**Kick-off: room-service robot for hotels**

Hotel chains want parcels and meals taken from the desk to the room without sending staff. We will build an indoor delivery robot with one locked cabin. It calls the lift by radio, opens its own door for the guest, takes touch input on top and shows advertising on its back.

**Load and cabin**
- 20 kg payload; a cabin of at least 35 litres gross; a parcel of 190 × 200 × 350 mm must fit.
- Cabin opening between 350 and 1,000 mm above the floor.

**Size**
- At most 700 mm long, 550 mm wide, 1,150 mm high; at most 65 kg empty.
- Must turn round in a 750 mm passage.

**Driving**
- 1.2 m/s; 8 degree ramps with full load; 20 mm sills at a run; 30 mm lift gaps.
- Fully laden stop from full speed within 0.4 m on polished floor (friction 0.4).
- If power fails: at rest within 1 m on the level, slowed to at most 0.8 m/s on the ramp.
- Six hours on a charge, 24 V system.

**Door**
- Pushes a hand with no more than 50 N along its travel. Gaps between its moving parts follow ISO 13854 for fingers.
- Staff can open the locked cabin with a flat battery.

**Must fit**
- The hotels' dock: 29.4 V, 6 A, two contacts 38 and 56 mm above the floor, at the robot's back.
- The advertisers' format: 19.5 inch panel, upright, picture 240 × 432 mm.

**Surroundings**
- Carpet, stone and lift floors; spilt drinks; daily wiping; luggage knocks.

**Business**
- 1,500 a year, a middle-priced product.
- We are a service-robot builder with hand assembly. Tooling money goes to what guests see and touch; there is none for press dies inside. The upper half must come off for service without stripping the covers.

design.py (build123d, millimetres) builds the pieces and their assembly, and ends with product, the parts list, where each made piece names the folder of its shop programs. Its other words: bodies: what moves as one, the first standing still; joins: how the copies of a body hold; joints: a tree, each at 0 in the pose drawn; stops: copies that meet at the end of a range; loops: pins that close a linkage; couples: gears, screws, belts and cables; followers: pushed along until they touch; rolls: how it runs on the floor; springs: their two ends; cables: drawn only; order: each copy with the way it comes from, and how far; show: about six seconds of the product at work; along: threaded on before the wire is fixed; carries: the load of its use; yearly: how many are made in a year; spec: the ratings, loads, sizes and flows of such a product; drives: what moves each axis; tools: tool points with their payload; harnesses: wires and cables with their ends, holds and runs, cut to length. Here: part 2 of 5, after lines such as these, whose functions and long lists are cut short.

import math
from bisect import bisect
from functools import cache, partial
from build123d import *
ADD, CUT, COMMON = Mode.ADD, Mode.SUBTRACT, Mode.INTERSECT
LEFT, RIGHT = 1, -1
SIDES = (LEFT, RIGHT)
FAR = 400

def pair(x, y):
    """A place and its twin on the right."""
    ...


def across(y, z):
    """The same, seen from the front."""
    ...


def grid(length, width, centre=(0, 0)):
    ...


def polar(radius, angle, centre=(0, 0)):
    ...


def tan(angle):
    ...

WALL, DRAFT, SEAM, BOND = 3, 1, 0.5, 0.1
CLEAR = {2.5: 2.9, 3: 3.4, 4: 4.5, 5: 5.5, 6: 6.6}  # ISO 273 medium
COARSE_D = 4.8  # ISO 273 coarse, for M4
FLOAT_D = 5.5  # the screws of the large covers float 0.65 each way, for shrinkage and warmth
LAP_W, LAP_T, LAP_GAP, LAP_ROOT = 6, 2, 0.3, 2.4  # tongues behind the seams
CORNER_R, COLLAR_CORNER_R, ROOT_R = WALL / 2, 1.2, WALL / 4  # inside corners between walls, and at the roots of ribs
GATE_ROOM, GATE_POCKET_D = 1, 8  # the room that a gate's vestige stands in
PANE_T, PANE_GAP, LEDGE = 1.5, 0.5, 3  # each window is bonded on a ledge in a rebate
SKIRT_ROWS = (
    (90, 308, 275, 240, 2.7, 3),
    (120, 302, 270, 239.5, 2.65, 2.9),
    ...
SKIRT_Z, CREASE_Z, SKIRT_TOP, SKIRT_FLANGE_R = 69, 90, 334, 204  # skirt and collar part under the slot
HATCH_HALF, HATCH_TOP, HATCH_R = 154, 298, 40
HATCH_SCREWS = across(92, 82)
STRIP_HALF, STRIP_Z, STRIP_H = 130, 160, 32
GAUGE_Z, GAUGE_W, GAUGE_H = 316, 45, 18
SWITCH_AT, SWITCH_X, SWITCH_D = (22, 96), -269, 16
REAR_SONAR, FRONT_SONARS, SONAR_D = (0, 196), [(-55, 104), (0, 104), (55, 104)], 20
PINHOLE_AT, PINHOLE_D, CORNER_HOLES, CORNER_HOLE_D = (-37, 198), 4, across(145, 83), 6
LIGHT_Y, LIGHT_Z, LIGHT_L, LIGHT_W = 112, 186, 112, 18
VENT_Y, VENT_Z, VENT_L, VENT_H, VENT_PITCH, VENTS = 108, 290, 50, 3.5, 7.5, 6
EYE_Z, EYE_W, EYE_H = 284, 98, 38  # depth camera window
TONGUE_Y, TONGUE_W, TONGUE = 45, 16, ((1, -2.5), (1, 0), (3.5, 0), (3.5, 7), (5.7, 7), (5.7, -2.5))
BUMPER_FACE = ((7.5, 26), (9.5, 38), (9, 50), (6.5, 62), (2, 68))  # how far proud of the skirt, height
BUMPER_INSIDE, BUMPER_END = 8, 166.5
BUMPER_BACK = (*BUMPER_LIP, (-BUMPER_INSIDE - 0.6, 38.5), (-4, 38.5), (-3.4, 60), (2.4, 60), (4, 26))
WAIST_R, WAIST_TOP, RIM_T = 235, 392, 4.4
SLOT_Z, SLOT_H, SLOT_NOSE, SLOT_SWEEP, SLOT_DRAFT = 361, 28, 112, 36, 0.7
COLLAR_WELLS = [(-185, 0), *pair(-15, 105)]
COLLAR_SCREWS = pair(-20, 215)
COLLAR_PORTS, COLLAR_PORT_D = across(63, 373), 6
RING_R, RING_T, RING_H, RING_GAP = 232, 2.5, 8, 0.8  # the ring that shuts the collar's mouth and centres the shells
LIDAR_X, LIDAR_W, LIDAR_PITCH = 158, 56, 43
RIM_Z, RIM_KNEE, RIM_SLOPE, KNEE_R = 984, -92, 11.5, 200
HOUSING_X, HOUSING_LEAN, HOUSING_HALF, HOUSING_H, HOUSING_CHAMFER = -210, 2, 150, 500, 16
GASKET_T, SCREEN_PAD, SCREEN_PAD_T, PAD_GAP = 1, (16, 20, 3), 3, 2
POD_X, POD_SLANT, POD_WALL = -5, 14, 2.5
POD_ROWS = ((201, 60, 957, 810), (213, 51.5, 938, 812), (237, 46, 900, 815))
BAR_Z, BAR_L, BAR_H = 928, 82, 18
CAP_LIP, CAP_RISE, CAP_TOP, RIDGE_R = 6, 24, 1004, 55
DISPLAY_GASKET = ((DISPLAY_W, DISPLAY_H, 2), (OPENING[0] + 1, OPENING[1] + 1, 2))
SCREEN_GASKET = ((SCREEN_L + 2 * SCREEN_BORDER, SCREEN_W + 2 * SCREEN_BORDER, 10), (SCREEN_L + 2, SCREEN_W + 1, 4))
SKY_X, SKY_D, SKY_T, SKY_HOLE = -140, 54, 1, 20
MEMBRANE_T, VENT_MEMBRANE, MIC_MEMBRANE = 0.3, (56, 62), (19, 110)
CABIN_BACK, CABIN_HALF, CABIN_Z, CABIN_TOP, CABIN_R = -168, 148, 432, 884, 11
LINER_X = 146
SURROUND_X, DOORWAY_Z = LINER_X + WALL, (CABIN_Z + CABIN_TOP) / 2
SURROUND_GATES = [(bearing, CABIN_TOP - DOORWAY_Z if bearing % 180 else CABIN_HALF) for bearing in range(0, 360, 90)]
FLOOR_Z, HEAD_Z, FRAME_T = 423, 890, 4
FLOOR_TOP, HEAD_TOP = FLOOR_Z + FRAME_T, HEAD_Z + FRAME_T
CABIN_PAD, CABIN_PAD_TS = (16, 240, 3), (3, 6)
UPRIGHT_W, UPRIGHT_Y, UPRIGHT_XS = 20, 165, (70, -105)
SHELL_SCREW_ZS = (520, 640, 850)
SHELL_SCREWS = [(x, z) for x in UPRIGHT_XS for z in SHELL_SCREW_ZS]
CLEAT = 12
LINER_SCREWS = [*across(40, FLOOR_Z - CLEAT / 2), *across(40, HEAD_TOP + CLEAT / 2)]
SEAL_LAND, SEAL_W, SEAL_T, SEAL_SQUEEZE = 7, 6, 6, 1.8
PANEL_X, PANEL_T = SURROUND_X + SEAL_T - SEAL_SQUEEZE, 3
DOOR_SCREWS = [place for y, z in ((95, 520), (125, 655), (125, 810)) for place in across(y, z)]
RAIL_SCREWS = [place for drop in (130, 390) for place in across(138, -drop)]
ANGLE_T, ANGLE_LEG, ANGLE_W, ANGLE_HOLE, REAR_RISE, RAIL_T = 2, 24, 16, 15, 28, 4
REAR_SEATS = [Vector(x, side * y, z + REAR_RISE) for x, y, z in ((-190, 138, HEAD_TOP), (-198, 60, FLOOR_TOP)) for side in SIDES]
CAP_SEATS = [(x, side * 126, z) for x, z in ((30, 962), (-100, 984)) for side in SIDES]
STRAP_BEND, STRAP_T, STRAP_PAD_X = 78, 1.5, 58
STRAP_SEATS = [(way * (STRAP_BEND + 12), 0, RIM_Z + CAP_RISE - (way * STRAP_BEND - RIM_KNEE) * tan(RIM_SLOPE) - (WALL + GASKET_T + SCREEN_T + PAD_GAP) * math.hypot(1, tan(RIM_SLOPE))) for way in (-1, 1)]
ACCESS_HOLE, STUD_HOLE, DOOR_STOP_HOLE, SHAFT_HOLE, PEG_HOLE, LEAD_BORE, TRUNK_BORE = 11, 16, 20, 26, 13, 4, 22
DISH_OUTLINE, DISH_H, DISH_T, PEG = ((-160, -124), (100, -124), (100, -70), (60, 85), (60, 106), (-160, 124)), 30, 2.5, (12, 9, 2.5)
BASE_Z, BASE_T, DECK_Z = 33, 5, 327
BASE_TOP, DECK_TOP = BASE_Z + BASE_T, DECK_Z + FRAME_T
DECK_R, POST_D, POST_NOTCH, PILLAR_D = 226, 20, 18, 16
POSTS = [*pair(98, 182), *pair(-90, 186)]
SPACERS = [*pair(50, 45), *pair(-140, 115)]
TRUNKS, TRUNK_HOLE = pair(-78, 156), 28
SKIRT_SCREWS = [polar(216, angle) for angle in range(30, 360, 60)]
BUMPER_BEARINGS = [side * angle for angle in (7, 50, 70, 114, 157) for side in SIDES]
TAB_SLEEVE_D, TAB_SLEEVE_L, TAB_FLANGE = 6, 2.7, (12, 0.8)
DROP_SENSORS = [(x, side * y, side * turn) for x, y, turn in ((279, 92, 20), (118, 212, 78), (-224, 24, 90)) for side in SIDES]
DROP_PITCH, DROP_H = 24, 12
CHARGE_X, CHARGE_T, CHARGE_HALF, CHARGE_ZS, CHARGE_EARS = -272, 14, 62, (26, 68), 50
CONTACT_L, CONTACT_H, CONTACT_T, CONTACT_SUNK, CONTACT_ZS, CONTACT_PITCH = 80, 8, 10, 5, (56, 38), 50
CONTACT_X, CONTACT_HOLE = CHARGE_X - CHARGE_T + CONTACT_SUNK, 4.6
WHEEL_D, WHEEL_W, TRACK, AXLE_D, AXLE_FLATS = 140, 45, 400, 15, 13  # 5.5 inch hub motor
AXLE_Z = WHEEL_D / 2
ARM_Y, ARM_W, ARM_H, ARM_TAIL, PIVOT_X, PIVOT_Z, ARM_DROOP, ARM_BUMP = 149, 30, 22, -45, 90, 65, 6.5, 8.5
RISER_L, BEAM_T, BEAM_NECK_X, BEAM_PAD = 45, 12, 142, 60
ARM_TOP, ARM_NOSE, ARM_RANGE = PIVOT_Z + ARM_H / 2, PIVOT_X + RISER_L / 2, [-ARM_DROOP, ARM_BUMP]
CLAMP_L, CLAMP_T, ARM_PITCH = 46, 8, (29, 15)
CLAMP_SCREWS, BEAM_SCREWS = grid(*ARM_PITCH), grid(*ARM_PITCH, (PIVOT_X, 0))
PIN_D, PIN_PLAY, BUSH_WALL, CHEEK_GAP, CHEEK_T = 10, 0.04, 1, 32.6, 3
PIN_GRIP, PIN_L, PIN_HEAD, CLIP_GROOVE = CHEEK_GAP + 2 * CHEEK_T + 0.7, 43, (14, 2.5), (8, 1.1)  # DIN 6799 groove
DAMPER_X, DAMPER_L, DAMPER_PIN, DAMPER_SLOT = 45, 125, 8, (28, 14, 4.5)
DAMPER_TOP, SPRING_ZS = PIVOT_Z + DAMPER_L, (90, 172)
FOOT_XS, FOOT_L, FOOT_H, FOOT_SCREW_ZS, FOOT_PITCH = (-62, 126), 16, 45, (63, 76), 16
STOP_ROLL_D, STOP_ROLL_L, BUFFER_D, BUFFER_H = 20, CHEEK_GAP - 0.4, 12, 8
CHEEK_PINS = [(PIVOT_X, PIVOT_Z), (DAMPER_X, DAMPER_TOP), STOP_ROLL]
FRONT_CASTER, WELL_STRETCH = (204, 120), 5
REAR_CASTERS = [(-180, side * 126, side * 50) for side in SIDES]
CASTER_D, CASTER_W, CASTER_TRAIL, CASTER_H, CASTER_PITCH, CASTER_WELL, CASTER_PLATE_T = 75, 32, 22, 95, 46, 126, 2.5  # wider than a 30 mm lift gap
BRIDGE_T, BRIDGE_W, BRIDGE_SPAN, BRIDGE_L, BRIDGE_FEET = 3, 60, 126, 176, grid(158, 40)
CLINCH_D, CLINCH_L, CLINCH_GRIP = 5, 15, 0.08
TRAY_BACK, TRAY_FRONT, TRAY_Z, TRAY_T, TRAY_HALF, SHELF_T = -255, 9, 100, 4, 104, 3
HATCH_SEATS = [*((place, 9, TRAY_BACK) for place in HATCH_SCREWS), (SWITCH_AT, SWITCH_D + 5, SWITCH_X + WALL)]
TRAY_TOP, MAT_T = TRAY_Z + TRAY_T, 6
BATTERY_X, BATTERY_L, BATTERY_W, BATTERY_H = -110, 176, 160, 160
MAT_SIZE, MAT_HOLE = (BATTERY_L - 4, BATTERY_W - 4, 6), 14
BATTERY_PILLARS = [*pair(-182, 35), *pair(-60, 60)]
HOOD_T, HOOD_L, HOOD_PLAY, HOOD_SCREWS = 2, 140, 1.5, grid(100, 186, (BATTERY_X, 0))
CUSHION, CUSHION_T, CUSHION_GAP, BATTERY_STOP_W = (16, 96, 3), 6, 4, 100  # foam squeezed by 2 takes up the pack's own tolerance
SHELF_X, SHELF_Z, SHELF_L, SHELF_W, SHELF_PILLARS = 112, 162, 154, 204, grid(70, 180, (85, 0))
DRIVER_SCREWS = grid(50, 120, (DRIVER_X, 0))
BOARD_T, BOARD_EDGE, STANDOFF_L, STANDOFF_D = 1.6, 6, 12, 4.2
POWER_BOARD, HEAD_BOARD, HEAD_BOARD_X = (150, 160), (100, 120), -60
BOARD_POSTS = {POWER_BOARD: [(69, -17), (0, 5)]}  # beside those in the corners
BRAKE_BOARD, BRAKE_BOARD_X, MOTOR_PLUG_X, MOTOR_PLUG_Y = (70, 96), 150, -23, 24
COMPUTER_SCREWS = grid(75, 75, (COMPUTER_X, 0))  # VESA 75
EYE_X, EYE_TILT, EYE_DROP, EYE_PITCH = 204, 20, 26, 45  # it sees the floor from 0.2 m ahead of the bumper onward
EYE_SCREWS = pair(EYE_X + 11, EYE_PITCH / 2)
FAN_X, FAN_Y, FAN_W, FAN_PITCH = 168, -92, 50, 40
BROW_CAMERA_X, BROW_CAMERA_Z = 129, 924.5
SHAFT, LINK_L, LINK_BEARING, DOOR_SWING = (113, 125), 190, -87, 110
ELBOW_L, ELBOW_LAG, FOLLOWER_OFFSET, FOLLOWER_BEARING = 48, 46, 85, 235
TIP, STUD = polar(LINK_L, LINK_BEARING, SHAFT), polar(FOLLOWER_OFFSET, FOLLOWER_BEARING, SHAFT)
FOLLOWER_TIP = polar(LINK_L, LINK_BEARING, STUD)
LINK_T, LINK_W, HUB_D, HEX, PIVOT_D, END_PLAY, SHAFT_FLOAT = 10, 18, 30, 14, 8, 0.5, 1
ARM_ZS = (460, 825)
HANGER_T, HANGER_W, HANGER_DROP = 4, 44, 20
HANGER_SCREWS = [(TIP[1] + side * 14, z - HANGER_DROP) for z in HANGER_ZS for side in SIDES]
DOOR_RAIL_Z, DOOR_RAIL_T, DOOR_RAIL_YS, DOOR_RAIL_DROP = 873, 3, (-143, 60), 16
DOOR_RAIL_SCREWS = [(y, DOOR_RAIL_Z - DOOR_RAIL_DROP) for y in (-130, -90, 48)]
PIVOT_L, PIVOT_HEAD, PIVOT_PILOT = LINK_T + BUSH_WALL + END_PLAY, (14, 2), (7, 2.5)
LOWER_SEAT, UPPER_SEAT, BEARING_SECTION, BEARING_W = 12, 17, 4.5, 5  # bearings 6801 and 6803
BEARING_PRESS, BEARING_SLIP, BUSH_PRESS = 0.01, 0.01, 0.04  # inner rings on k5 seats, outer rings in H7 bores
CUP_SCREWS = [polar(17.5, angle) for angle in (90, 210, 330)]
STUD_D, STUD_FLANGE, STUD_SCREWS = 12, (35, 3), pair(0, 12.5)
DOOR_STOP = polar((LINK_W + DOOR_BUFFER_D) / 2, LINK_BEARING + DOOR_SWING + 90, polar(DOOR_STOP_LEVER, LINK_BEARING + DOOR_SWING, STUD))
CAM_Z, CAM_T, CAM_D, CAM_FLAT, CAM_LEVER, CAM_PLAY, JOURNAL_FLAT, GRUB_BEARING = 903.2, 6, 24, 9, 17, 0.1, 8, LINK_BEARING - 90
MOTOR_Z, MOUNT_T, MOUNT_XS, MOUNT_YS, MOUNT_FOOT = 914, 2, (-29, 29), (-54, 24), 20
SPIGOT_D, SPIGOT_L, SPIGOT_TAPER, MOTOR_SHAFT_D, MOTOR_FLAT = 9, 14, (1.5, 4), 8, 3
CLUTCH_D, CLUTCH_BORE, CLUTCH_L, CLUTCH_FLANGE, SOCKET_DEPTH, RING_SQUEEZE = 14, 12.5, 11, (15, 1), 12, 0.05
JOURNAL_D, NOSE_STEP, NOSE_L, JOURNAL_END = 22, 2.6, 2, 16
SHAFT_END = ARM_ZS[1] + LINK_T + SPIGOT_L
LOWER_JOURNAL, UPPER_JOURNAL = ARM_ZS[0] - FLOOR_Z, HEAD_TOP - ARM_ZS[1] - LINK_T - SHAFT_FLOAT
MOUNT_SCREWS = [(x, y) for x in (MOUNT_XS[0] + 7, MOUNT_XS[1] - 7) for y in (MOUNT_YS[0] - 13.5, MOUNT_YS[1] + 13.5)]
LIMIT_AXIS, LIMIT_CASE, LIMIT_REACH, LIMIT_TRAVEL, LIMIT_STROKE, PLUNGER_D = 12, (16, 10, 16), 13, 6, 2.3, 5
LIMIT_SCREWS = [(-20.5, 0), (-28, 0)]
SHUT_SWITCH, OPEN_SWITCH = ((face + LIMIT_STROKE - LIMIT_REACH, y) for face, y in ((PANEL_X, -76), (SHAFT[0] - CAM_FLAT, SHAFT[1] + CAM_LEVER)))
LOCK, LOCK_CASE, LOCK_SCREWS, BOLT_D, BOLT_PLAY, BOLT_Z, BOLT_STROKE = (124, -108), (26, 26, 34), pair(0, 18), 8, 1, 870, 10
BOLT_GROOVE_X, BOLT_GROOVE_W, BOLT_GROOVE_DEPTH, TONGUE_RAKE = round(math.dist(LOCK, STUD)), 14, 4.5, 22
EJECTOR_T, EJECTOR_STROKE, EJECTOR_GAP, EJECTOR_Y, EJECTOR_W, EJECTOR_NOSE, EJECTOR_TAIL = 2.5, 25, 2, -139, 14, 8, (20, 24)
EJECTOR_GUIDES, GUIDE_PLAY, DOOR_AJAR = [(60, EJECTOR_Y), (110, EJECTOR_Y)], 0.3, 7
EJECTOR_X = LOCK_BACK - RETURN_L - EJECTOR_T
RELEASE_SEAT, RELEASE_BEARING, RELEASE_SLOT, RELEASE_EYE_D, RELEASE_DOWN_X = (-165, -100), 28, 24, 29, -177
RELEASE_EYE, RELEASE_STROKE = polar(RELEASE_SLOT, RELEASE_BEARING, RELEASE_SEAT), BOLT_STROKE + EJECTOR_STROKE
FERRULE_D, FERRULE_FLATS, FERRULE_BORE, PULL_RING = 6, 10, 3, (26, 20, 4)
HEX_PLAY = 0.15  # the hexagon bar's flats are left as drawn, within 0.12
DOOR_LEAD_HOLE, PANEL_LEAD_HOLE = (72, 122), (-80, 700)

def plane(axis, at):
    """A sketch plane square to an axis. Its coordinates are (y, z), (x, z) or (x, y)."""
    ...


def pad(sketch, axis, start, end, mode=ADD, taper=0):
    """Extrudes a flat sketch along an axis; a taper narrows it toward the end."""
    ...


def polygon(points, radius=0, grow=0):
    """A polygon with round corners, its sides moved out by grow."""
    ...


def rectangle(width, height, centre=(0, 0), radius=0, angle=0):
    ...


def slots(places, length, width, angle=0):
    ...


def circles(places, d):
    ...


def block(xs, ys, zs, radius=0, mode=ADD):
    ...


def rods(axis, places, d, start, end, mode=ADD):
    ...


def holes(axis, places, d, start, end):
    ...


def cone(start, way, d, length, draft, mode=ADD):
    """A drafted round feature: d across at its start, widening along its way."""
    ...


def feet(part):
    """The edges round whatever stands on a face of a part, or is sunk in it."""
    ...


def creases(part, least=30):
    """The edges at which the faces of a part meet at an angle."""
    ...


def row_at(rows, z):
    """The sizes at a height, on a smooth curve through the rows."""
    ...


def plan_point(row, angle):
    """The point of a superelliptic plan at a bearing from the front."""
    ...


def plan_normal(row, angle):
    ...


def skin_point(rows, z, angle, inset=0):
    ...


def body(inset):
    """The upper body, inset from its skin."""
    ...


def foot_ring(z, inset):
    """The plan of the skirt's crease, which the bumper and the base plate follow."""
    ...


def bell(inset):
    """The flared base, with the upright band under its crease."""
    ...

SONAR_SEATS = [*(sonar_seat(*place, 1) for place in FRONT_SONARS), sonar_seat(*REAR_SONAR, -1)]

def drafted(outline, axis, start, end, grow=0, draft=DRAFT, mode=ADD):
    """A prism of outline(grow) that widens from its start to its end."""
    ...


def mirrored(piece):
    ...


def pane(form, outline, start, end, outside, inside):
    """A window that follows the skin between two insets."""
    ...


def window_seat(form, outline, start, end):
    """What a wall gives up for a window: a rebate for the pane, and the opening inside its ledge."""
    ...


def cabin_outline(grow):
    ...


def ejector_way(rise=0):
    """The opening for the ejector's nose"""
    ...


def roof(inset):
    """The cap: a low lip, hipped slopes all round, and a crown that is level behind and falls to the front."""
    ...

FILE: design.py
def membrane(size, centre):
    """A film that sheds drips and passes air and sound, stuck under the cap"""
    with BuildPart() as film:
        pad(rectangle(*size, centre, 4), "z", HEAD_TOP, CAP_TOP)
        add(roof(WALL), mode=COMMON)
        add(roof(WALL + MEMBRANE_T), mode=CUT)
    return film.part


def lidar_slot(grow):
    """The slot: two wings that sweep back from behind the lidar and end in half rounds."""
    radius, reach = SLOT_H / 2 + grow, 330
    with BuildPart() as slot:
        with BuildSketch(Plane((SLOT_NOSE, 0, SLOT_Z), x_dir=(*polar(1, SLOT_SWEEP), 0), z_dir=(*polar(1, SLOT_SWEEP - 90), 0))):
            with BuildLine():
                Polyline((SLOT_H / 2, -radius), (reach, -radius - reach * tan(SLOT_DRAFT)), (reach, radius + reach * tan(SLOT_DRAFT)), (SLOT_H / 2, radius))
                ThreePointArc((SLOT_H / 2, radius), (-grow, 0), (SLOT_H / 2, -radius))
            make_face()
        extrude(amount=FAR, both=True)
        split(bisect_by=Plane.XZ, keep=Keep.BOTTOM)
        mirror(about=Plane.XZ)
    return slot.part


def keyhole(width):
    """The way of the release cable through collar and deck"""
    return circles([RELEASE_EYE], RELEASE_EYE_D) + slots([polar(RELEASE_SLOT / 2, RELEASE_BEARING, RELEASE_SEAT)], RELEASE_SLOT + width, width, RELEASE_BEARING)


@cache
def collar_moulding():
    bottom = SKIRT_TOP + SEAM
    up, down = (0, 0, 1), (0, 0, -1)
    with BuildPart() as hollows:
        cone((0, 0, SLOT_Z + WALL / 2), up, 2 * (WAIST_R - RIM_T - 0.3), 40, 0.6)
        cone((0, 0, SLOT_Z - WALL / 2), down, 2 * (WAIST_R - WALL - 0.3), 40, 0.6)
        add(lidar_slot(WALL), mode=CUT)
        fillet(creases(hollows.part).filter_by_position(Axis.Z, bottom, WAIST_TOP), COLLAR_CORNER_R)
    with BuildPart() as collar:
        cone((0, 0, WAIST_TOP), down, 2 * (WAIST_R - 0.3), WAIST_TOP - bottom, 0.6)
        fillet(collar.edges().sort_by(Axis.Z)[-1], 2)
        add(hollows.part, mode=CUT)
        add(lidar_slot(0), mode=CUT)
        for x, y in COLLAR_WELLS:
            cone((x, y, DECK_TOP), up, 19, SLOT_Z - DECK_TOP, 2)
            cone((x, y, DECK_TOP + WALL), up, 13.5, SLOT_Z - DECK_TOP, 2, CUT)
        for x, y in COLLAR_SCREWS:
            cone((x, y, SKIRT_TOP), up, 9, SLOT_Z - SLOT_H / 2 - 1 - SKIRT_TOP, DRAFT)
            cone((x, y, SLOT_Z - SLOT_H / 2 + 1), down, COARSE_D, SLOT_H, 0.6, CUT)
        cone((0, 0, WAIST_TOP - RING_T - BOND), up, 2 * (RING_R + LAP_GAP), RING_H, DRAFT, CUT)
        holes("z", COLLAR_WELLS, COARSE_D, DECK_TOP, SLOT_Z)
        holes("z", SPACERS, PILLAR_D + 2, bottom, WAIST_TOP)
        holes("z", TRUNKS, TRUNK_HOLE, bottom, WAIST_TOP)
        pad(keyhole(2 * FERRULE_D), "z", bottom, WAIST_TOP, CUT)
        pad(rectangle(LIDAR_W + 3, LIDAR_W + 3, (LIDAR_X, 0), 4), "z", bottom, SLOT_Z, CUT)
    return collar.part


def make_collar():
    with BuildPart() as collar:
        add(collar_moulding())
        holes("x", COLLAR_PORTS, COLLAR_PORT_D, -SKIRT_FLANGE_R, -FAR)
    return collar.part


def make_waist_ring():
    """Its flange is bonded in the collar's rebate, and its upstand rises inside the shells, so that spills run off outward."""
    bottom = WAIST_TOP - RING_T
    with BuildPart() as waist:
        add(body(WALL + RING_GAP))
        rods("z", [(0, 0)], 2 * WAIST_R, bottom + 1, WAIST_TOP + RING_H, COMMON)
        cone((0, 0, bottom), (0, 0, 1), 2 * RING_R, RING_T, -DRAFT)
        split(bisect_by=Plane.XZ, keep=Keep.BOTTOM)
        fillet(waist.edges().filter_by(GeomType.BSPLINE).filter_by_position(Axis.Z, WAIST_TOP - BOND, WAIST_TOP + BOND), RING_T / 2)
        add(body(WALL + RING_GAP + RING_T), mode=CUT)
        mirror(about=Plane.XZ)
    return waist.part


def hatch_outline(grow=0):
    return rectangle(2 * (HATCH_HALF + grow), 2 * (HATCH_TOP + grow), (0, 0), HATCH_R + grow)


def light_outline(side, grow=0):
    return slots([(side * LIGHT_Y, LIGHT_Z)], LIGHT_L + 2 * grow, LIGHT_W + 2 * grow, 90)


def eye_outline(grow=0):
    return rectangle(EYE_W + 2 * grow, EYE_H + 2 * grow, (0, EYE_Z), 10 + grow)


def strip_outline(grow=0):
    return rectangle(2 * (STRIP_HALF + grow), STRIP_H + 2 * grow, (0, STRIP_Z), 3 + grow)


def skirt_form(inset):
    with BuildPart() as form:
        add(bell(inset))
        split(bisect_by=plane("z", SKIRT_TOP - inset), keep=Keep.BOTTOM)
        if inset:
            fillet(form.faces().sort_by(Axis.Z)[-1].edges(), CORNER_R)
    return form.part


@cache
def solid_skirt():
    """The skirt with its small openings, before it is hollowed."""
    vents = [place for k in range(VENTS) for place in across(VENT_Y, VENT_Z + k * VENT_PITCH)]
    with BuildPart() as skirt:
        add(skirt_form(0))
        split(bisect_by=plane("z", SKIRT_Z))
        holes("z", [(0, 0)], 2 * SKIRT_FLANGE_R, DECK_Z, SKIRT_TOP)
        holes("z", POSTS, POST_NOTCH, DECK_Z, SKIRT_TOP)
        holes("z", SKIRT_SCREWS + COLLAR_SCREWS, FLOAT_D, DECK_Z, SKIRT_TOP)
        pad(rectangle(GAUGE_W, GAUGE_H, (0, GAUGE_Z), 1), "x", -100, -FAR, CUT)
        extrude(plane("x", 100) * slots(vents, VENT_L, VENT_H), FAR, mode=CUT)
        for outline in (partial(light_outline, LEFT), partial(light_outline, RIGHT), eye_outline):
            add(window_seat(bell, outline, 100, FAR), mode=CUT)
    return skirt.part


def sonar_holes(seats):
    """Drilled square to the skin."""
    for seat in seats:
        extrude(seat.offset(WALL) * circles([(0, 0)], SONAR_D), -3 * WALL, mode=CUT)


def hatchway():
    with BuildPart() as opening:
        pad(hatch_outline(2 * SEAM), "x", -100, -FAR)
    return opening.part


def make_skirt():
    with BuildPart() as skirt:
        add(solid_skirt())
        add(skirt_form(WALL), mode=CUT)
        sonar_holes(SONAR_SEATS[:-1])
        add(hatchway(), mode=CUT)
    return skirt.part


@cache
def hatch_moulding():
    with BuildPart() as hatch:
        add(pane(bell, hatch_outline(), -100, -FAR, 0, WALL))
        split(bisect_by=plane("z", SKIRT_Z))
        add(window_seat(bell, strip_outline, -100, -FAR), mode=CUT)
        holes("x", [PINHOLE_AT], PINHOLE_D, -100, -FAR)
        holes("x", CORNER_HOLES, CORNER_HOLE_D, -100, -FAR)
        for (y, z), d, floor in HATCH_SEATS:
            add(sunk_seat((floor, y, z), d + 5))
            cone((floor - WALL, y, z), (-1, 0, 0), d, 30, DRAFT, CUT)
        add(hatch_tongues())
        holes("x", HATCH_SCREWS, CLEAR[4], -100, -FAR)
        holes("x", [SWITCH_AT], SWITCH_D + 0.2, -100, -FAR)
    return hatch.part


def make_hatch():
    with BuildPart() as hatch:
        add(hatch_moulding())
        sonar_holes(SONAR_SEATS[-1:])
    return hatch.part


def hatch_tongues():
    """Two tongues that hook behind the skirt"""
    r = -skin_point(SKIRT_ROWS, HATCH_TOP, 180).X
    with BuildPart() as tongues:
        revolve(Plane.XZ * polygon([(r - inset, HATCH_TOP + rise) for inset, rise in TONGUE]), Axis.Z)
        extrude(plane("x", -100) * (rectangle(TONGUE_W, 60, (TONGUE_Y, HATCH_TOP)) + rectangle(TONGUE_W, 60, (-TONGUE_Y, HATCH_TOP))), -FAR, mode=COMMON)
    return tongues.part


def sunk_seat(floor, d):
    with BuildPart() as seat:
        cone(floor, (-1, 0, 0), d, 30, DRAFT)
        add(bell(WALL / 3), mode=COMMON)
    return seat.part


def make_dock_window():
    return pane(bell, strip_outline(), -100, -FAR, -0.3, PANE_T)


def make_eye_window():
    return pane(bell, eye_outline(), 100, FAR, 0, PANE_T)


@cache
def make_left_skirt_lens():
    return pane(bell, light_outline(LEFT), 100, FAR, -2, PANE_T)


def make_right_skirt_lens():
    return mirrored(make_left_skirt_lens())


def round_the_foot(section, start, end, count):
    """A section (outward from the skirt's crease, height) led round the base between two bearings."""
    row = row_at(SKIRT_ROWS, CREASE_Z)
    bearings = [start + (end - start) * k / (count - 1) for k in range(count)]
    stations = [Plane(plan_point(row, a), x_dir=plan_normal(row, a), z_dir=plan_normal(row, a).cross(Vector(0, 0, 1))) for a in bearings]
    return Solid.make_loft([station * section.wire() for station in stations])


def make_bumper():
    with BuildSketch() as section:
        with BuildLine():
            Spline(*BUMPER_FACE)
            Polyline(BUMPER_FACE[-1], *BUMPER_BACK, BUMPER_FACE[0])
        make_face()
    with BuildSketch(plane("z", BASE_TOP)) as tabs:
        for angle, place in zip(BUMPER_BEARINGS, bumper_screws()):
            out = plan_normal(row_at(SKIRT_ROWS, CREASE_Z), angle)
            add(rectangle(20, 18, Vector(place) + out * 1.5, 2, math.degrees(math.atan2(out.Y, out.X))))
        add(circles(bumper_screws(), TAB_SLEEVE_D), mode=CUT)
        add(circles([(x, y) for x, y, _ in REAR_CASTERS], CASTER_WELL), mode=CUT)
    with BuildPart() as bumper:
        add(round_the_foot(section.sketch, -BUMPER_END, BUMPER_END, 45))
        extrude(tabs.sketch, WALL)
    return bumper.part


def bumper_screws():
    return [tuple(skin_point(SKIRT_ROWS, CREASE_Z, angle, BUMPER_INSIDE + 9))[:2] for angle in BUMPER_BEARINGS]


# ======== Sheet metal ========
def bent(path, thickness, ys):
    """Sheet bent about y with an inner radius of one thickness. The path (x, z) is one of its faces; the metal lies to its left."""
    points = [Vector(p) for p in path]
    normals = [Vector(0, 0, 1).cross((b - a).normalized()) for a, b in zip(points, points[1:])]
    other = [p + (m + n) * (thickness / (1 + m.dot(n))) for p, m, n in zip(points, normals[:1] + normals, normals + normals[-1:])]
    with BuildSketch() as section:
        add(polygon([(p.X, p.Y) for p in points + other[::-1]]))
        for near, far, m, n in zip(points[1:], other[1:], normals, normals[1:]):
            for corner, outside in ((near, m.cross(n).Z > 0), (far, m.cross(n).Z < 0)):
                fillet(section.vertices().sort_by_distance(corner)[0], thickness * (2 if outside else 1))
    pad(section.sketch, "y", *ys)


def hat(left, right, height, foot):
    return [(left - foot, 0), (left, 0), (left, height), (right, height), (right, 0), (right + foot, 0)]


def angle_path(lean=0, rise=ANGLE_HOLE):
    height = rise + ANGLE_LEG - ANGLE_HOLE
    return [(height * tan(lean), height), (0, 0), (ANGLE_LEG, 0)]


def cap_bracket_path(top):
    return [(-38, 0), (-14, 0), (-14, top - HEAD_TOP - ANGLE_T), (8, top - HEAD_TOP - ANGLE_T)]


def shifted(places, by, turn=0):
    return [tuple(Vector(place).rotate(Axis.Z, turn) + Vector(by))[:2] for place in places]


def board_holes(size, x=0):
    return grid(size[0] - 2 * BOARD_EDGE, size[1] - 2 * BOARD_EDGE, (x, 0)) + shifted(BOARD_POSTS.get(size, ()), (x, 0))


BRIDGE_PATH = hat(-BRIDGE_SPAN / 2, BRIDGE_SPAN / 2, CASTER_H - BASE_TOP, (BRIDGE_L - BRIDGE_SPAN) / 2)
HOOD_PATH = hat(-BATTERY_W / 2 - HOOD_PLAY, BATTERY_W / 2 + HOOD_PLAY, MAT_T + BATTERY_H + CUSHION_GAP, 18)
MOUNT_PATH = hat(*MOUNT_YS, MOTOR_Z - MOUNT_T - HEAD_TOP, MOUNT_FOOT)
TRAY_PATH = [(TRAY_BACK + TRAY_T, -26), (TRAY_BACK + TRAY_T, 0), (TRAY_FRONT, 0)]
HANGER_PATH = [(TIP[0] - 11, 0), (PANEL_X - HANGER_T, 0), (PANEL_X - HANGER_T, -HANGER_DROP - 8)]
DOOR_RAIL_PATH = [(FOLLOWER_TIP[0] - 10, 0), (PANEL_X - DOOR_RAIL_T, 0), (PANEL_X - DOOR_RAIL_T, -DOOR_RAIL_DROP - 8)]
EJECTOR_PATH = [(EJECTOR_X, EJECTOR_TAIL[1]), (EJECTOR_X, 0), (PANEL_X - EJECTOR_GAP, 0)]
EYE_PATH = [(19, 0), (0, 0), polar(EYE_DROP + 9, 270 - EYE_TILT)]
# The back of the depth camera: x to the robot's left, z along its line of sight.
EYE = Plane(Vector(EYE_X, 0, DECK_Z) + Vector(0, 0, -EYE_DROP).rotate(Axis.Y, EYE_TILT), x_dir=(0, 1, 0), z_dir=(1, 0, -tan(EYE_TILT))).offset(ANGLE_T)
STRAP_PATH = [(way * (STRAP_BEND + reach) - STRAP_T * tan(RIM_SLOPE / 2), STRAP_SEATS[way > 0][2] - STRAP_T) for way, reach in ((-1, 20), (-1, 0), (1, 0), (1, 20))]
REAR_FEET = [(seat.X - REAR_RISE * tan(HOUSING_LEAN), seat.Y, seat.Z - REAR_RISE) for seat in REAR_SEATS]
CAP_BRACKET_FEET = pair(-29, 8)
CAP_BRACKET_SCREWS = [place for x, y, _ in CAP_SEATS for place in shifted(CAP_BRACKET_FEET, (x, y), math.copysign(90, y))]
CLEAT_X = LINER_X - WALL - CLEAT / 2
CLEAT_SCREWS = pair(CLEAT_X, LINER_SCREWS[0][0] - CLEAT)
UPRIGHTS = [place for x in UPRIGHT_XS for place in pair(x, UPRIGHT_Y)]
FOOT_SCREWS = [(x, side * ARM_Y + step * FOOT_PITCH / 2) for side in SIDES for x in FOOT_XS for step in SIDES]
BRIDGE_SCREWS = [place for x, y, turn in REAR_CASTERS for place in shifted(BRIDGE_FEET, (x, y), turn)]
DROP_SCREWS = [place for x, y, turn in DROP_SENSORS for place in shifted(pair(0, DROP_PITCH / 2), (x, y), turn)]
BATTERY_STOP_HOLES = pair(ANGLE_HOLE, 35)
BATTERY_STOPS = [(BATTERY_X + way * (BATTERY_L / 2 + CUSHION_GAP), 90 - way * 90) for way in (1, -1)]
BATTERY_STOP_SCREWS = [place for x, turn in BATTERY_STOPS for place in shifted(BATTERY_STOP_HOLES, (x, 0), turn)]
FAN_YS = [FAN_Y + side * FAN_PITCH / 2 for side in SIDES]
NOSE_X = SKIRT_ROWS[0][1]


def angle_bracket(lean, rise, hole):
    with BuildPart() as bracket:
        bent(angle_path(lean, rise), ANGLE_T, (-ANGLE_W / 2, ANGLE_W / 2))
        holes("z", [(ANGLE_HOLE, 0)], CLEAR[4], 0, ANGLE_T)
        with Locations(Plane((rise * tan(lean), 0, rise), z_dir=(-1, 0, tan(lean)))):
            Hole(hole / 2, ANGLE_T + 1)
    return bracket.part


def make_angle_bracket():
    return angle_bracket(0, ANGLE_HOLE, CLEAR[4])


def make_rear_bracket():
    return angle_bracket(HOUSING_LEAN, REAR_RISE, FLOAT_D)


def make_camera_bracket():
    with BuildPart() as bracket:
        bent(EYE_PATH, ANGLE_T, (-EYE_PITCH / 2 - 5, EYE_PITCH / 2 + 5))
        holes("z", shifted(EYE_SCREWS, (-EYE_X, 0)), CLEAR[3], -ANGLE_T, 0)
        extrude(Pos(-EYE_X, 0, -DECK_Z) * (EYE * circles(across(EYE_PITCH / 2, 0), CLEAR[3])), -ANGLE_T, mode=CUT)
    return bracket.part


# ======== Chassis ========
@cache
def base_blank():
    with BuildPart() as plate:
        extrude(Face(foot_ring(BASE_Z, 1)), BASE_T, dir=(0, 0, 1))
        with BuildSketch(plane("z", BASE_Z)):
            for side in SIDES:
                add(rectangle(WHEEL_D + 6, WHEEL_W + 8, (0, side * TRACK / 2), 6))
                add(rectangle(66, 56, (ARM_TAIL + 29, side * (ARM_Y + 11)), 4))
            add(circles([(x, y) for x, y, _ in REAR_CASTERS], CASTER_WELL))
            add(slots(shifted(pair(*FRONT_CASTER), (-WELL_STRETCH / 2, 0)), CASTER_WELL + WELL_STRETCH, CASTER_WELL))
            add(rectangle(20, 2 * CHARGE_HALF + 4, (CHARGE_X - 10, 0)))
            add(rectangle(54, 76, (CHARGE_X, 0), 5))
            add(rectangle(48, 11, (NOSE_X, 0), 2))
            add(circles([(x, y) for x, y, _ in DROP_SENSORS], 13))
            add(circles(board_holes(BRAKE_BOARD, BRAKE_BOARD_X), STANDOFF_D))
            add(circles(POSTS + BATTERY_PILLARS + SHELF_PILLARS + FOOT_SCREWS, CLEAR[6]))
            add(circles(BRIDGE_SCREWS, 5))
            add(circles(bumper_screws() + pair(CHARGE_X + ANGLE_HOLE, CHARGE_EARS), 4))
            add(circles(DROP_SCREWS, 3))
        extrude(amount=BASE_T, mode=CUT)
    return plate.part


def make_base_plate():
    """Its rim and underside lie open to the hand: their edges are broken, but for the holes that standoffs are clinched in."""
    with BuildPart() as plate:
        add(base_blank())
        underside, top = plate.faces().filter_by(Plane.XY).sort_by(Axis.Z)
        clinched = underside.edges().filter_by(GeomType.CIRCLE).filter_by(lambda edge: math.isclose(2 * edge.radius, STANDOFF_D))
        chamfer([*(underside.edges() - clinched), *top.outer_wire().edges()], RIM_BREAK)
    return plate.part


PILLAR_THREAD, EDGE_BREAK, RIM_BREAK = 15, 0.5, 0.3

def pillar(d, length):
    with BuildPart() as post:
        rods("z", [(0, 0)], d, 0, length)
        chamfer(post.edges().filter_by(GeomType.CIRCLE), EDGE_BREAK)
        holes("z", [(0, 0)], 6, 0, PILLAR_THREAD)
        holes("z", [(0, 0)], 6, length - PILLAR_THREAD, length)
    return post.part


def make_post():
    return pillar(POST_D, DECK_Z - BASE_TOP)


def make_waist_spacer():
    return pillar(PILLAR_D, FLOOR_Z - DECK_TOP)


def make_battery_pillar():
    return pillar(PILLAR_D, TRAY_Z - BASE_TOP)


def make_shelf_pillar():
    return pillar(PILLAR_D, SHELF_Z - BASE_TOP)


def make_deck():
    with BuildPart() as deck:
        with BuildSketch(plane("z", DECK_Z)):
            Circle(DECK_R)
            add(circles(POSTS + SPACERS, CLEAR[6]), mode=CUT)
            add(circles([*TRUNKS, (LIDAR_X, 0)], TRUNK_HOLE), mode=CUT)
            add(keyhole(CLEAR[6]), mode=CUT)
            add(circles(SKIRT_SCREWS + COLLAR_WELLS + COLLAR_SCREWS + [(FAN_X - ANGLE_HOLE, y) for y in FAN_YS], 4), mode=CUT)
            add(circles(COMPUTER_SCREWS, CLEAR[4]), mode=CUT)
            add(circles(EYE_SCREWS, 3), mode=CUT)
            add(circles(grid(LIDAR_PITCH, LIDAR_PITCH, (LIDAR_X, 0)), CLEAR[2.5]), mode=CUT)
        extrude(amount=FRAME_T)
    return deck.part


def make_caster_bridge():
    with BuildPart() as bridge:
        bent(BRIDGE_PATH, BRIDGE_T, (-BRIDGE_W / 2, BRIDGE_W / 2))
        holes("z", BRIDGE_FEET, CLEAR[5], 0, CASTER_H)
        holes("z", grid(CASTER_PITCH, CASTER_PITCH), CLINCH_D, 0, CASTER_H)
    return bridge.part


def make_battery_tray():
    with BuildPart() as tray:
        bent(TRAY_PATH, TRAY_T, (-TRAY_HALF, TRAY_HALF))
        pad(rectangle(56, 130, (TRAY_BACK, 0), 6), "z", -30, TRAY_T, CUT)
        holes("z", BATTERY_PILLARS, CLEAR[6], 0, TRAY_T)
        holes("z", HOOD_SCREWS + BATTERY_STOP_SCREWS, 4, 0, TRAY_T)
        holes("x", [(y, z - TRAY_Z) for y, z in HATCH_SCREWS], 4, TRAY_BACK, TRAY_BACK + TRAY_T)
    return tray.part


def make_battery_mat():
    with BuildPart() as mat:
        pad(rectangle(*MAT_SIZE[:2], (BATTERY_X, 0), MAT_SIZE[2]), "z", 0, MAT_T)
        holes("z", BATTERY_PILLARS, MAT_HOLE, 0, MAT_T)
    return mat.part


def make_battery_hood():
    with BuildPart() as hood:
        bent(HOOD_PATH, HOOD_T, (-HOOD_L / 2, HOOD_L / 2))
        holes("z", [(y, x - BATTERY_X) for x, y in HOOD_SCREWS], CLEAR[4], 0, HOOD_T)
    return hood.part


def make_battery_stop():
    with BuildPart() as stop:
        bent(angle_path(), ANGLE_T, (-BATTERY_STOP_W / 2, BATTERY_STOP_W / 2))
        holes("z", BATTERY_STOP_HOLES, CLEAR[4], 0, ANGLE_T)
    return stop.part


def make_battery_cushion():
    return boxed(*CUSHION[:2], (0, CUSHION_T), CUSHION[2])


def make_board_shelf():
    with BuildPart() as shelf:
        pad(rectangle(SHELF_L, SHELF_W, (SHELF_X, 0), 8), "z", 0, SHELF_T)
        holes("z", SHELF_PILLARS, CLEAR[6], 0, SHELF_T)
        holes("z", DRIVER_SCREWS, CLEAR[3], 0, SHELF_T)
        holes("z", board_holes(POWER_BOARD, SHELF_X), STANDOFF_D, 0, SHELF_T)
    return shelf.part


CONTACT_POCKET = (CONTACT_L + 5, CONTACT_H + 0.2, 2.25)
CONTACT_SCREWS = [place for z in CONTACT_ZS for place in across(CONTACT_PITCH / 2, z)]
CHARGE_SCREWS, CHARGE_THREAD = across(CHARGE_EARS, BASE_TOP + ANGLE_HOLE), 9.5


def make_charging_block():
    face = CHARGE_X - CHARGE_T
    with BuildPart() as carrier:
        block((face, CHARGE_X), (-CHARGE_HALF, CHARGE_HALF), CHARGE_ZS)
        for z in CONTACT_ZS:
            pad(rectangle(*CONTACT_POCKET[:2], (0, z), CONTACT_POCKET[2]), "x", face, CONTACT_X, CUT)
        holes("x", CONTACT_SCREWS, CONTACT_HOLE, face, CHARGE_X)
        holes("x", CHARGE_SCREWS, 4, CHARGE_X - CHARGE_THREAD, CHARGE_X)
    return carrier.part


def make_charging_strip():
    with BuildPart() as strip:
        block((-CONTACT_T, 0), (-CONTACT_L / 2, CONTACT_L / 2), (-CONTACT_H / 2, CONTACT_H / 2))
        holes("x", across(CONTACT_PITCH / 2, 0), 3, -6, 0)
    return strip.part


# ======== Suspension, drawn about the middle plane of one arm ========
def make_swing_arm():
    with BuildPart() as arm:
        block((ARM_TAIL, ARM_NOSE), (-ARM_W / 2, ARM_W / 2), (ARM_TOP - ARM_H, ARM_TOP))
        pad(rectangle(AXLE_D + 0.1, ARM_W), "z", AXLE_Z - AXLE_FLATS / 2, ARM_TOP, CUT)
        pad(rectangle(*DAMPER_SLOT[:2], (DAMPER_X, 0), DAMPER_SLOT[2]), "z", 0, ARM_TOP, CUT)
        holes("z", CLAMP_SCREWS + BEAM_SCREWS, 6, 0, ARM_TOP)
        holes("y", [(PIVOT_X, PIVOT_Z)], PIN_D + 2 * BUSH_WALL, -ARM_W, ARM_W)
        holes("y", [(DAMPER_X, PIVOT_Z)], DAMPER_PIN, -ARM_W, ARM_W)
    return arm.part


def make_riser():
    with BuildPart() as riser:
        pad(rectangle(RISER_L, ARM_W, (PIVOT_X, 0)), "z", ARM_TOP, CASTER_H)
        holes("z", BEAM_SCREWS, CLEAR[6], ARM_TOP, CASTER_H)
    return riser.part


def make_caster_beam():
    """The front half of the left rocker; on the right it lies turned over."""
    x, y, half = FRONT_CASTER[0], FRONT_CASTER[1] - ARM_Y, BEAM_PAD / 2
    outer, inner = ([(ARM_NOSE - RISER_L, side * ARM_W / 2), (BEAM_NECK_X, side * ARM_W / 2), (x + side * half, y + side * half)] for side in SIDES)
    with BuildPart() as beam:
        pad(polygon([*outer, (x + half, y - half), *reversed(inner)], 4), "z", -BEAM_T / 2, BEAM_T / 2)
        holes("z", BEAM_SCREWS, CLEAR[6], -BEAM_T, BEAM_T)
        holes("z", grid(CASTER_PITCH, CASTER_PITCH, (x, y)), 5, -BEAM_T, BEAM_T)
    return beam.part


def make_axle_clamp():
    with BuildPart() as clamp:
        pad(rectangle(CLAMP_L, ARM_W, radius=3), "z", 0, CLAMP_T)
        holes("z", CLAMP_SCREWS, CLEAR[6], 0, CLAMP_T)
    return clamp.part


def make_cheek():
    rear, front, sole, arch = FOOT_XS[0] - FOOT_L / 2, FOOT_XS[1] + FOOT_L / 2, BASE_TOP + 0.5, 18
    outline = [(rear, sole), (-arch, sole), (-arch, AXLE_Z + 30), (arch, AXLE_Z + 30), (arch, sole), (front, sole), (front, 92), (DAMPER_X + 15, DAMPER_TOP + 14), (DAMPER_X - 15, DAMPER_TOP + 14), (rear, 116)]
    with BuildPart() as cheek:
        pad(polygon(outline, 5), "z", 0, CHEEK_T)
        holes("z", CHEEK_PINS, PIN_D, 0, CHEEK_T)
        holes("z", [(x, z) for x in FOOT_XS for z in FOOT_SCREW_ZS], CLEAR[5], 0, CHEEK_T)
    return cheek.part


def make_cheek_foot():
    with BuildPart() as foot:
        pad(rectangle(FOOT_L, CHEEK_GAP), "z", BASE_TOP, BASE_TOP + FOOT_H)
        holes("z", pair(0, FOOT_PITCH / 2), 6, BASE_TOP, BASE_TOP + PILLAR_THREAD)
        for side in SIDES:
            holes("y", [(0, z) for z in FOOT_SCREW_ZS], 5, side * CHEEK_GAP / 2, side * (CHEEK_GAP / 2 - 10.5))
    return foot.part


def make_suspension_pin():
    with BuildPart() as pin:
        rods("z", [(0, 0)], PIN_D - PIN_PLAY, 0, PIN_L)
        chamfer(pin.edges().sort_by(Axis.Z)[-1], EDGE_BREAK)
        rods("z", [(0, 0)], PIN_HEAD[0], -PIN_HEAD[1], 0)
        add(tube(PIN_HEAD[0], CLIP_GROOVE[0], PIN_GRIP, PIN_GRIP + CLIP_GROOVE[1]), mode=CUT)
    return pin.part


def tube(d, bore, start, end):
    with BuildPart() as ring_:
        rods("z", [(0, 0)], d, start, end)
        holes("z", [(0, 0)], bore, start, end)
    return ring_.part


def make_stop_roll():
    return tube(STOP_ROLL_D, PIN_D, -STOP_ROLL_L / 2, STOP_ROLL_L / 2)


# ======== Upper frame and cabin ========
UPRIGHT_WALL, PORT_D, PORT_BORE = 2, 10, 5


def upright_section():
    with BuildSketch() as section:
        RectangleRounded(UPRIGHT_W, UPRIGHT_W, 1.5)
        RectangleRounded(UPRIGHT_W - 2 * UPRIGHT_WALL, UPRIGHT_W - 2 * UPRIGHT_WALL, 1, mode=CUT)
        Rectangle(UPRIGHT_W - 1, UPRIGHT_WALL)
        Circle(PORT_D / 2)
        Circle(PORT_BORE / 2, mode=CUT)
    return section.sketch


def make_upright():
    with BuildPart() as upright:
        pad(upright_section(), "z", FLOOR_TOP, HEAD_Z)
        holes("z", [(0, 0)], 6, FLOOR_TOP, FLOOR_TOP + PILLAR_THREAD)
        holes("z", [(0, 0)], 6, HEAD_Z - PILLAR_THREAD, HEAD_Z)
        holes("y", [(0, z) for z in SHELL_SCREW_ZS], FLOAT_D, -UPRIGHT_W, UPRIGHT_W)
    return upright.part


def frame_holes(rear_feet):
    """What floor plate and head plate have in common."""
    with BuildSketch() as pattern:
        add(circles(UPRIGHTS, CLEAR[6]))
        add(circles([SHAFT], JOURNAL_D + 1))
        add(circles(shifted(CUP_SCREWS, SHAFT), 3))
        add(circles(CLEAT_SCREWS + [(x + ANGLE_HOLE, y) for x, y, _ in rear_feet], 4))
    return pattern.sketch


def frame_outline(tail):
    front, rear, edge, waist = *UPRIGHT_XS, UPRIGHT_Y + 12, 144
    half = [*tail[0], (front - 15, edge), (front - 15, waist), (rear + 12, waist), (rear + 12, edge), (rear - 14, edge), *tail[1]]
    return polygon(half + [(x, -y) for x, y in reversed(half)], 4)


def make_floor_plate():
    with BuildPart() as plate:
        pad(frame_outline(([(LINER_X - WALL, 152), (110, UPRIGHT_Y + 12)], [(-168, 130), (-200, 74), (-200, 30), (-165, 30)])), "z", FLOOR_Z, FLOOR_TOP)
        extrude(plane("z", FLOOR_Z) * frame_holes(REAR_FEET[2:]), FRAME_T, mode=CUT)
        holes("z", SPACERS, CLEAR[6], FLOOR_Z, FLOOR_TOP)
        pad(slots([(RELEASE_DOWN_X - 10, RELEASE_SEAT[1])], 30, 10), "z", FLOOR_Z, FLOOR_TOP, CUT)  # the release cable is laid in from the edge
    return plate.part


def make_head_plate():
    with BuildPart() as plate:
        pad(frame_outline(([(LINER_X - WALL, UPRIGHT_Y + 12)], [(-191, 147), (-191, 115), (-170, 115)])), "z", HEAD_Z, HEAD_TOP)
        with BuildSketch(plane("z", HEAD_Z)):
            add(frame_holes(REAR_FEET[:2]))
            add(circles([STUD], STUD_D + 1.5))
            add(circles([DOOR_STOP], CLEAR[5]))
            add(circles([LOCK], BOLT_D + 0.5))
            add(circles(shifted(LIMIT_SCREWS, SHUT_SWITCH) + shifted(LIMIT_SCREWS, OPEN_SWITCH), 3))
            add(circles(CAP_BRACKET_SCREWS + shifted(MOUNT_SCREWS, SHAFT) + shifted(STUD_SCREWS, STUD) + shifted(LOCK_SCREWS, LOCK) + EJECTOR_GUIDES, 4))
            add(circles([seat[:2] for seat in CAP_SEATS] + [DOOR_LEAD_HOLE], ACCESS_HOLE))
            add(circles(pair(BROW_CAMERA_X, 9), CLEAR[3]))
            add(circles(board_holes(HEAD_BOARD, HEAD_BOARD_X), STANDOFF_D))
        extrude(amount=FRAME_T, mode=CUT)
    return plate.part


def make_cleat():
    with BuildPart() as cleat:
        block((-CLEAT / 2, CLEAT / 2), (-1.5 * CLEAT, CLEAT / 2 - 0.5), (-CLEAT / 2, CLEAT / 2))
        holes("x", [(0, 0)], 4, -CLEAT, CLEAT)
        holes("z", [(0, -CLEAT)], CLEAR[4], -CLEAT, CLEAT)
    return cleat.part


def cabin(grow):
    """The cabin's room, grown into the liner's wall."""
    with BuildPart() as room:
        drafted(cabin_outline, "x", LINER_X, CABIN_BACK - grow, grow, -DRAFT)
        fillet(room.faces().sort_by(Axis.X)[0].edges(), 4 + grow)
    return room.part


# A driver reaches the screws of the shells and the cap through plugged holes in the liner, and those of the waist spacers under the tray.
BACK_ACCESS = [(seat.Y, seat.Z - 1) for seat in REAR_SEATS[2:]]


@cache
def liner_moulding():
    with BuildPart() as liner:
        add(cabin(WALL))
        pad(rectangle(2 * (CABIN_HALF + SEAL_LAND + 1), CABIN_TOP - CABIN_Z + 46, (0, DOORWAY_Z), 40), "x", LINER_X - WALL, LINER_X)
        fillet(feet(liner.part), CORNER_R)
        add(cabin(0), mode=CUT)
        holes("x", LINER_SCREWS, FLOAT_D, LINER_X - WALL, LINER_X)
        holes("x", [polar(reach, bearing, (0, DOORWAY_Z)) for bearing, reach in SURROUND_GATES], GATE_POCKET_D, LINER_X - GATE_ROOM, LINER_X)  # for the surround's gates
        pad(slots([(SHUT_SWITCH[1], HEAD_TOP + LIMIT_AXIS + 5)], PLUNGER_D + 13, PLUNGER_D + 3, 90), "x", LINER_X - WALL, LINER_X, CUT)
        pad(ejector_way(10), "x", LINER_X - WALL, LINER_X, CUT)
        holes("x", BACK_ACCESS, ACCESS_HOLE, CABIN_BACK - WALL, CABIN_BACK)
    return liner.part


LINER_HOLES = [(SHAFT, SHAFT_HOLE, CABIN_Z), *((place, PEG_HOLE, CABIN_Z) for place in SPACERS), (SHAFT, SHAFT_HOLE, CABIN_TOP), (STUD, STUD_HOLE, CABIN_TOP),
               (DOOR_STOP, DOOR_STOP_HOLE, CABIN_TOP), *((place[:2], ACCESS_HOLE, CABIN_TOP) for place in (DOOR_LEAD_HOLE, LOCK, *CAP_SEATS))]


def make_cabin_liner():
    with BuildPart() as liner:
        add(liner_moulding())
        for place, d, z in LINER_HOLES:
            holes("z", [place], d, z - 10, z + 10)
        holes("y", SHELL_SCREWS, ACCESS_HOLE, -FAR, FAR)
    return liner.part


def dish(inset):
    """The tray's outside or its hollow; its underside lies at z = 0."""
    with BuildPart() as form:
        drafted(lambda grow: polygon(DISH_OUTLINE, 14 + grow, grow), "z", inset, DISH_H, -inset, 3 * DRAFT)
        fillet(form.faces().sort_by(Axis.Z)[0].edges(), CORNER_R + DISH_T - inset)
    return form.part


def make_cabin_tray():
    d, bore, length = PEG
    with BuildPart() as tray:
        add(dish(0))
        add(dish(DISH_T), mode=CUT)
        for place in SPACERS:
            cone((*place, CORNER_R), (0, 0, -1), d, CORNER_R + length, -3 * DRAFT)
            cone(place, (0, 0, -1), bore, length, DRAFT, CUT)
    return tray.part


def make_front_cabin_pad():
    return boxed(*CABIN_PAD[:2], (0, CABIN_PAD_TS[0]), CABIN_PAD[2])


def make_rear_cabin_pad():
    return boxed(*CABIN_PAD[:2], (0, CABIN_PAD_TS[1]), CABIN_PAD[2])


def cap_bracket(top):
    with BuildPart() as bracket:
        bent(cap_bracket_path(top), ANGLE_T, (-15, 15))
        holes("z", CAP_BRACKET_FEET, CLEAR[4], 0, ANGLE_T)
        holes("z", [(0, 0)], FLOAT_D, 0, top - HEAD_TOP)
    return bracket.part


def make_front_cap_bracket():
    return cap_bracket(CAP_SEATS[0][2])


def make_rear_cap_bracket():
    return cap_bracket(CAP_SEATS[2][2])


def make_display_rail():
    with BuildPart() as rail:
        pad(rectangle(2 * RAIL_SCREWS[0][0] + 14, 24, radius=3), "z", 0, RAIL_T)
        holes("z", across(RAIL_SCREWS[0][0], 0), CLEAR[4], 0, RAIL_T)
    return rail.part


def make_screen_strap():
    with BuildPart() as strap:
        bent(STRAP_PATH, STRAP_T, (-15, 15))
        holes("z", [seat[:2] for seat in STRAP_SEATS], CLEAR[3], HEAD_TOP, CAP_TOP)
    return strap.part


def gasket(outside, inside):
    with BuildPart() as frame:
        for (width, height, radius), mode in ((outside, ADD), (inside, CUT)):
            pad(rectangle(width, height, radius=radius), "z", 0, GASKET_T, mode)
    return frame.part


def make_display_gasket():
    return gasket(*DISPLAY_GASKET)


def make_screen_gasket():
    return gasket(*SCREEN_GASKET)


def make_screen_pad():
    return boxed(*SCREEN_PAD[:2], (0, SCREEN_PAD_T), SCREEN_PAD[2])


def make_sky_window():
    with BuildPart() as window:
        rods("z", [(0, 0)], SKY_D, 0, SKY_T)
    return window.part


POD_LENS_T = 2


def make_pod_lens():
    with BuildPart() as lens:
        pad(rectangle(BAR_L + 4, BAR_H + 7, radius=4), "z", 0, POD_LENS_T)
    return lens.part


def pod_shoulder(side):
    """The inner face of a pod's shoulder, at the middle of its window."""
    (y0, _, z0, _), (y1, _, z1, _) = POD_ROWS[0], POD_ROWS[-1]
    fall = (z0 - z1) / (y1 - y0)
    return Plane((POD_X, side * (y0 + (z0 - 1.9 * POD_WALL - BAR_Z) / fall), BAR_Z), x_dir=(1, 0, -tan(POD_SLANT)), z_dir=(-tan(POD_SLANT), -side * fall, -1))


# ======== The door's inner panel and drive
def make_door_seal():
    with BuildPart() as seal:
        pad(cabin_outline(SEAL_W), "z", 0, SEAL_T)
        pad(cabin_outline(0), "z", 0, SEAL_T, CUT)
    return seal.part


def make_door_panel():
    with BuildPart() as panel:
        pad(cabin_outline(SEAL_LAND), "z", 0, PANEL_T)
        pad(rectangle(14, 2 * (HEAD_TOP + LIMIT_AXIS + 5 - CABIN_TOP), (SHUT_SWITCH[1], CABIN_TOP), 3), "z", 0, PANEL_T)  # the tab that presses the switch
        pad(rectangle(EJECTOR_W, 2 * (HEAD_TOP + 6 - CABIN_TOP), (EJECTOR_Y - 1, CABIN_TOP), 3), "z", 0, PANEL_T)  # the tab that the ejector pushes
        holes("z", DOOR_SCREWS, FLOAT_D, 0, PANEL_T)
        holes("z", HANGER_SCREWS + DOOR_RAIL_SCREWS, CLEAR[4], 0, PANEL_T)
        holes("z", [PANEL_LEAD_HOLE], ACCESS_HOLE, 0, PANEL_T)
    return panel.part


def make_door_hanger():
    with BuildPart() as hanger:
        bent(HANGER_PATH, HANGER_T, (TIP[1] - HANGER_W / 2, TIP[1] + HANGER_W / 2))
        holes("z", [TIP], PIVOT_PILOT[0], 0, HANGER_T)
        holes("x", [(y, -HANGER_DROP) for y, _ in HANGER_SCREWS[:2]], 4, PANEL_X - HANGER_T, PANEL_X)
    return hanger.part


def make_door_rail():
    """An angle across the top of the leaf, with the lock's keep and a tongue for the follower."""
    keep, tongue = LOCK[0] - 12, FOLLOWER_TIP[1] + LINK_W / 2
    relief = [(0, tongue - FOLLOWER_TIP[0] * tan(TONGUE_RAKE)), (FOLLOWER_TIP[0], tongue), (keep, tongue + 7), (keep, LOCK[1] + 16), (PANEL_X - 20, LOCK[1] + 28), (PANEL_X - 20, CABIN_HALF), (0, CABIN_HALF)]
    with BuildPart() as rail:
        bent(DOOR_RAIL_PATH, DOOR_RAIL_T, DOOR_RAIL_YS)
        pad(polygon(relief, 3), "z", 0, DOOR_RAIL_T, CUT)
        holes("z", [LOCK], BOLT_D + 2 * BOLT_PLAY, 0, DOOR_RAIL_T)
        holes("z", [FOLLOWER_TIP], PIVOT_PILOT[0], 0, DOOR_RAIL_T)
        holes("x", [(y, -DOOR_RAIL_DROP) for y, _ in DOOR_RAIL_SCREWS], 4, PANEL_X - DOOR_RAIL_T, PANEL_X)
    return rail.part


def make_door_arm():
    """Cranked, so that it clears the jamb when the door is open."""
    elbow = polar(ELBOW_L, -ELBOW_LAG)
    with BuildPart() as arm:
        with BuildSketch():
            for start, end in (((0, 0), elbow), (elbow, (LINK_L, 0))):
                SlotCenterPoint(((start[0] + end[0]) / 2, (start[1] + end[1]) / 2), end, LINK_W)
            Circle(HUB_D / 2)
            RegularPolygon((HEX + HEX_PLAY) / 2, 6, major_radius=False, mode=CUT)
        extrude(amount=LINK_T)
        holes("z", [(LINK_L, 0)], PIVOT_D + 2 * BUSH_WALL, 0, LINK_T)
    return arm.part


def make_follower_link():
    with BuildPart() as link:
        pad(slots([(LINK_L / 2, 0)], LINK_L + LINK_W, LINK_W), "z", 0, LINK_T)
        holes("z", [(0, 0)], PIN_D + 2 * BUSH_WALL, 0, LINK_T)
        holes("z", [(LINK_L, 0)], PIVOT_D + 2 * BUSH_WALL, 0, LINK_T)
        pad(rectangle(BOLT_GROOVE_W, LINK_W, (BOLT_GROOVE_X, 0)), "z", LINK_T - BOLT_GROOVE_DEPTH, LINK_T, CUT)
    return link.part


def drilled(d, mouth, floor):
    """A blind hole on the z axis, with the drill's point."""
    revolve(Plane.XZ * polygon([(0, mouth), (d / 2, mouth), (d / 2, floor), (0, floor + math.copysign(0.3 * d, floor - mouth))]), Axis.Z, mode=CUT)


def make_door_shaft():
    with BuildPart() as shaft:
        with BuildSketch(plane("z", ARM_ZS[0])):
            RegularPolygon(HEX / 2, 6, major_radius=False)
        extrude(amount=SHAFT_END - ARM_ZS[0])
        drilled(SPIGOT_D, ARM_ZS[0], ARM_ZS[0] + SPIGOT_L + 2)
    return shaft.part


def journal(seat, length):
    """An end of the door shaft, which plugs on from outside the cabin; its bearing stands on z = 0."""
    rods("z", [(0, 0)], JOURNAL_D, -length, -NOSE_L)
    rods("z", [(0, 0)], seat + NOSE_STEP, -NOSE_L, 0)
    rods("z", [(0, 0)], seat + BEARING_PRESS, 0, BEARING_W)


def make_lower_journal():
    r, tip = (SPIGOT_D - PIN_PLAY) / 2, -LOWER_JOURNAL - SPIGOT_L
    with BuildPart() as end:
        journal(LOWER_SEAT, LOWER_JOURNAL)
        chamfer(end.edges().sort_by(Axis.Z)[-1], EDGE_BREAK)
        revolve(Plane.XZ * polygon([(0, tip), (r - SPIGOT_TAPER[0], tip), (r, tip + SPIGOT_TAPER[1]), (r, -LOWER_JOURNAL), (0, -LOWER_JOURNAL)]), Axis.Z)
    return end.part


def make_upper_journal():
    with BuildPart() as end:
        journal(UPPER_SEAT, UPPER_JOURNAL)
        rods("z", [(0, 0)], UPPER_SEAT - PIN_PLAY, BEARING_W, JOURNAL_END)
        rims = end.edges().sort_by(Axis.Z)
        chamfer([rims[0], rims[-1]], EDGE_BREAK)
        holes("z", [(0, 0)], CLUTCH_D, -UPPER_JOURNAL, JOURNAL_END)
        block((-JOURNAL_FLAT, JOURNAL_FLAT), (-JOURNAL_D, -JOURNAL_FLAT), (CAM_Z - HEAD_TOP, JOURNAL_END), mode=CUT)
        with BuildSketch(plane("z", -UPPER_JOURNAL)):
            RegularPolygon((HEX + HEX_PLAY) / 2, 6, major_radius=False)
        extrude(amount=SPIGOT_L + SHAFT_FLOAT, mode=CUT)
        cone((0, 0, -UPPER_JOURNAL), (0, 0, 1), HEX + 3, 2, -45, CUT)
    return end.part
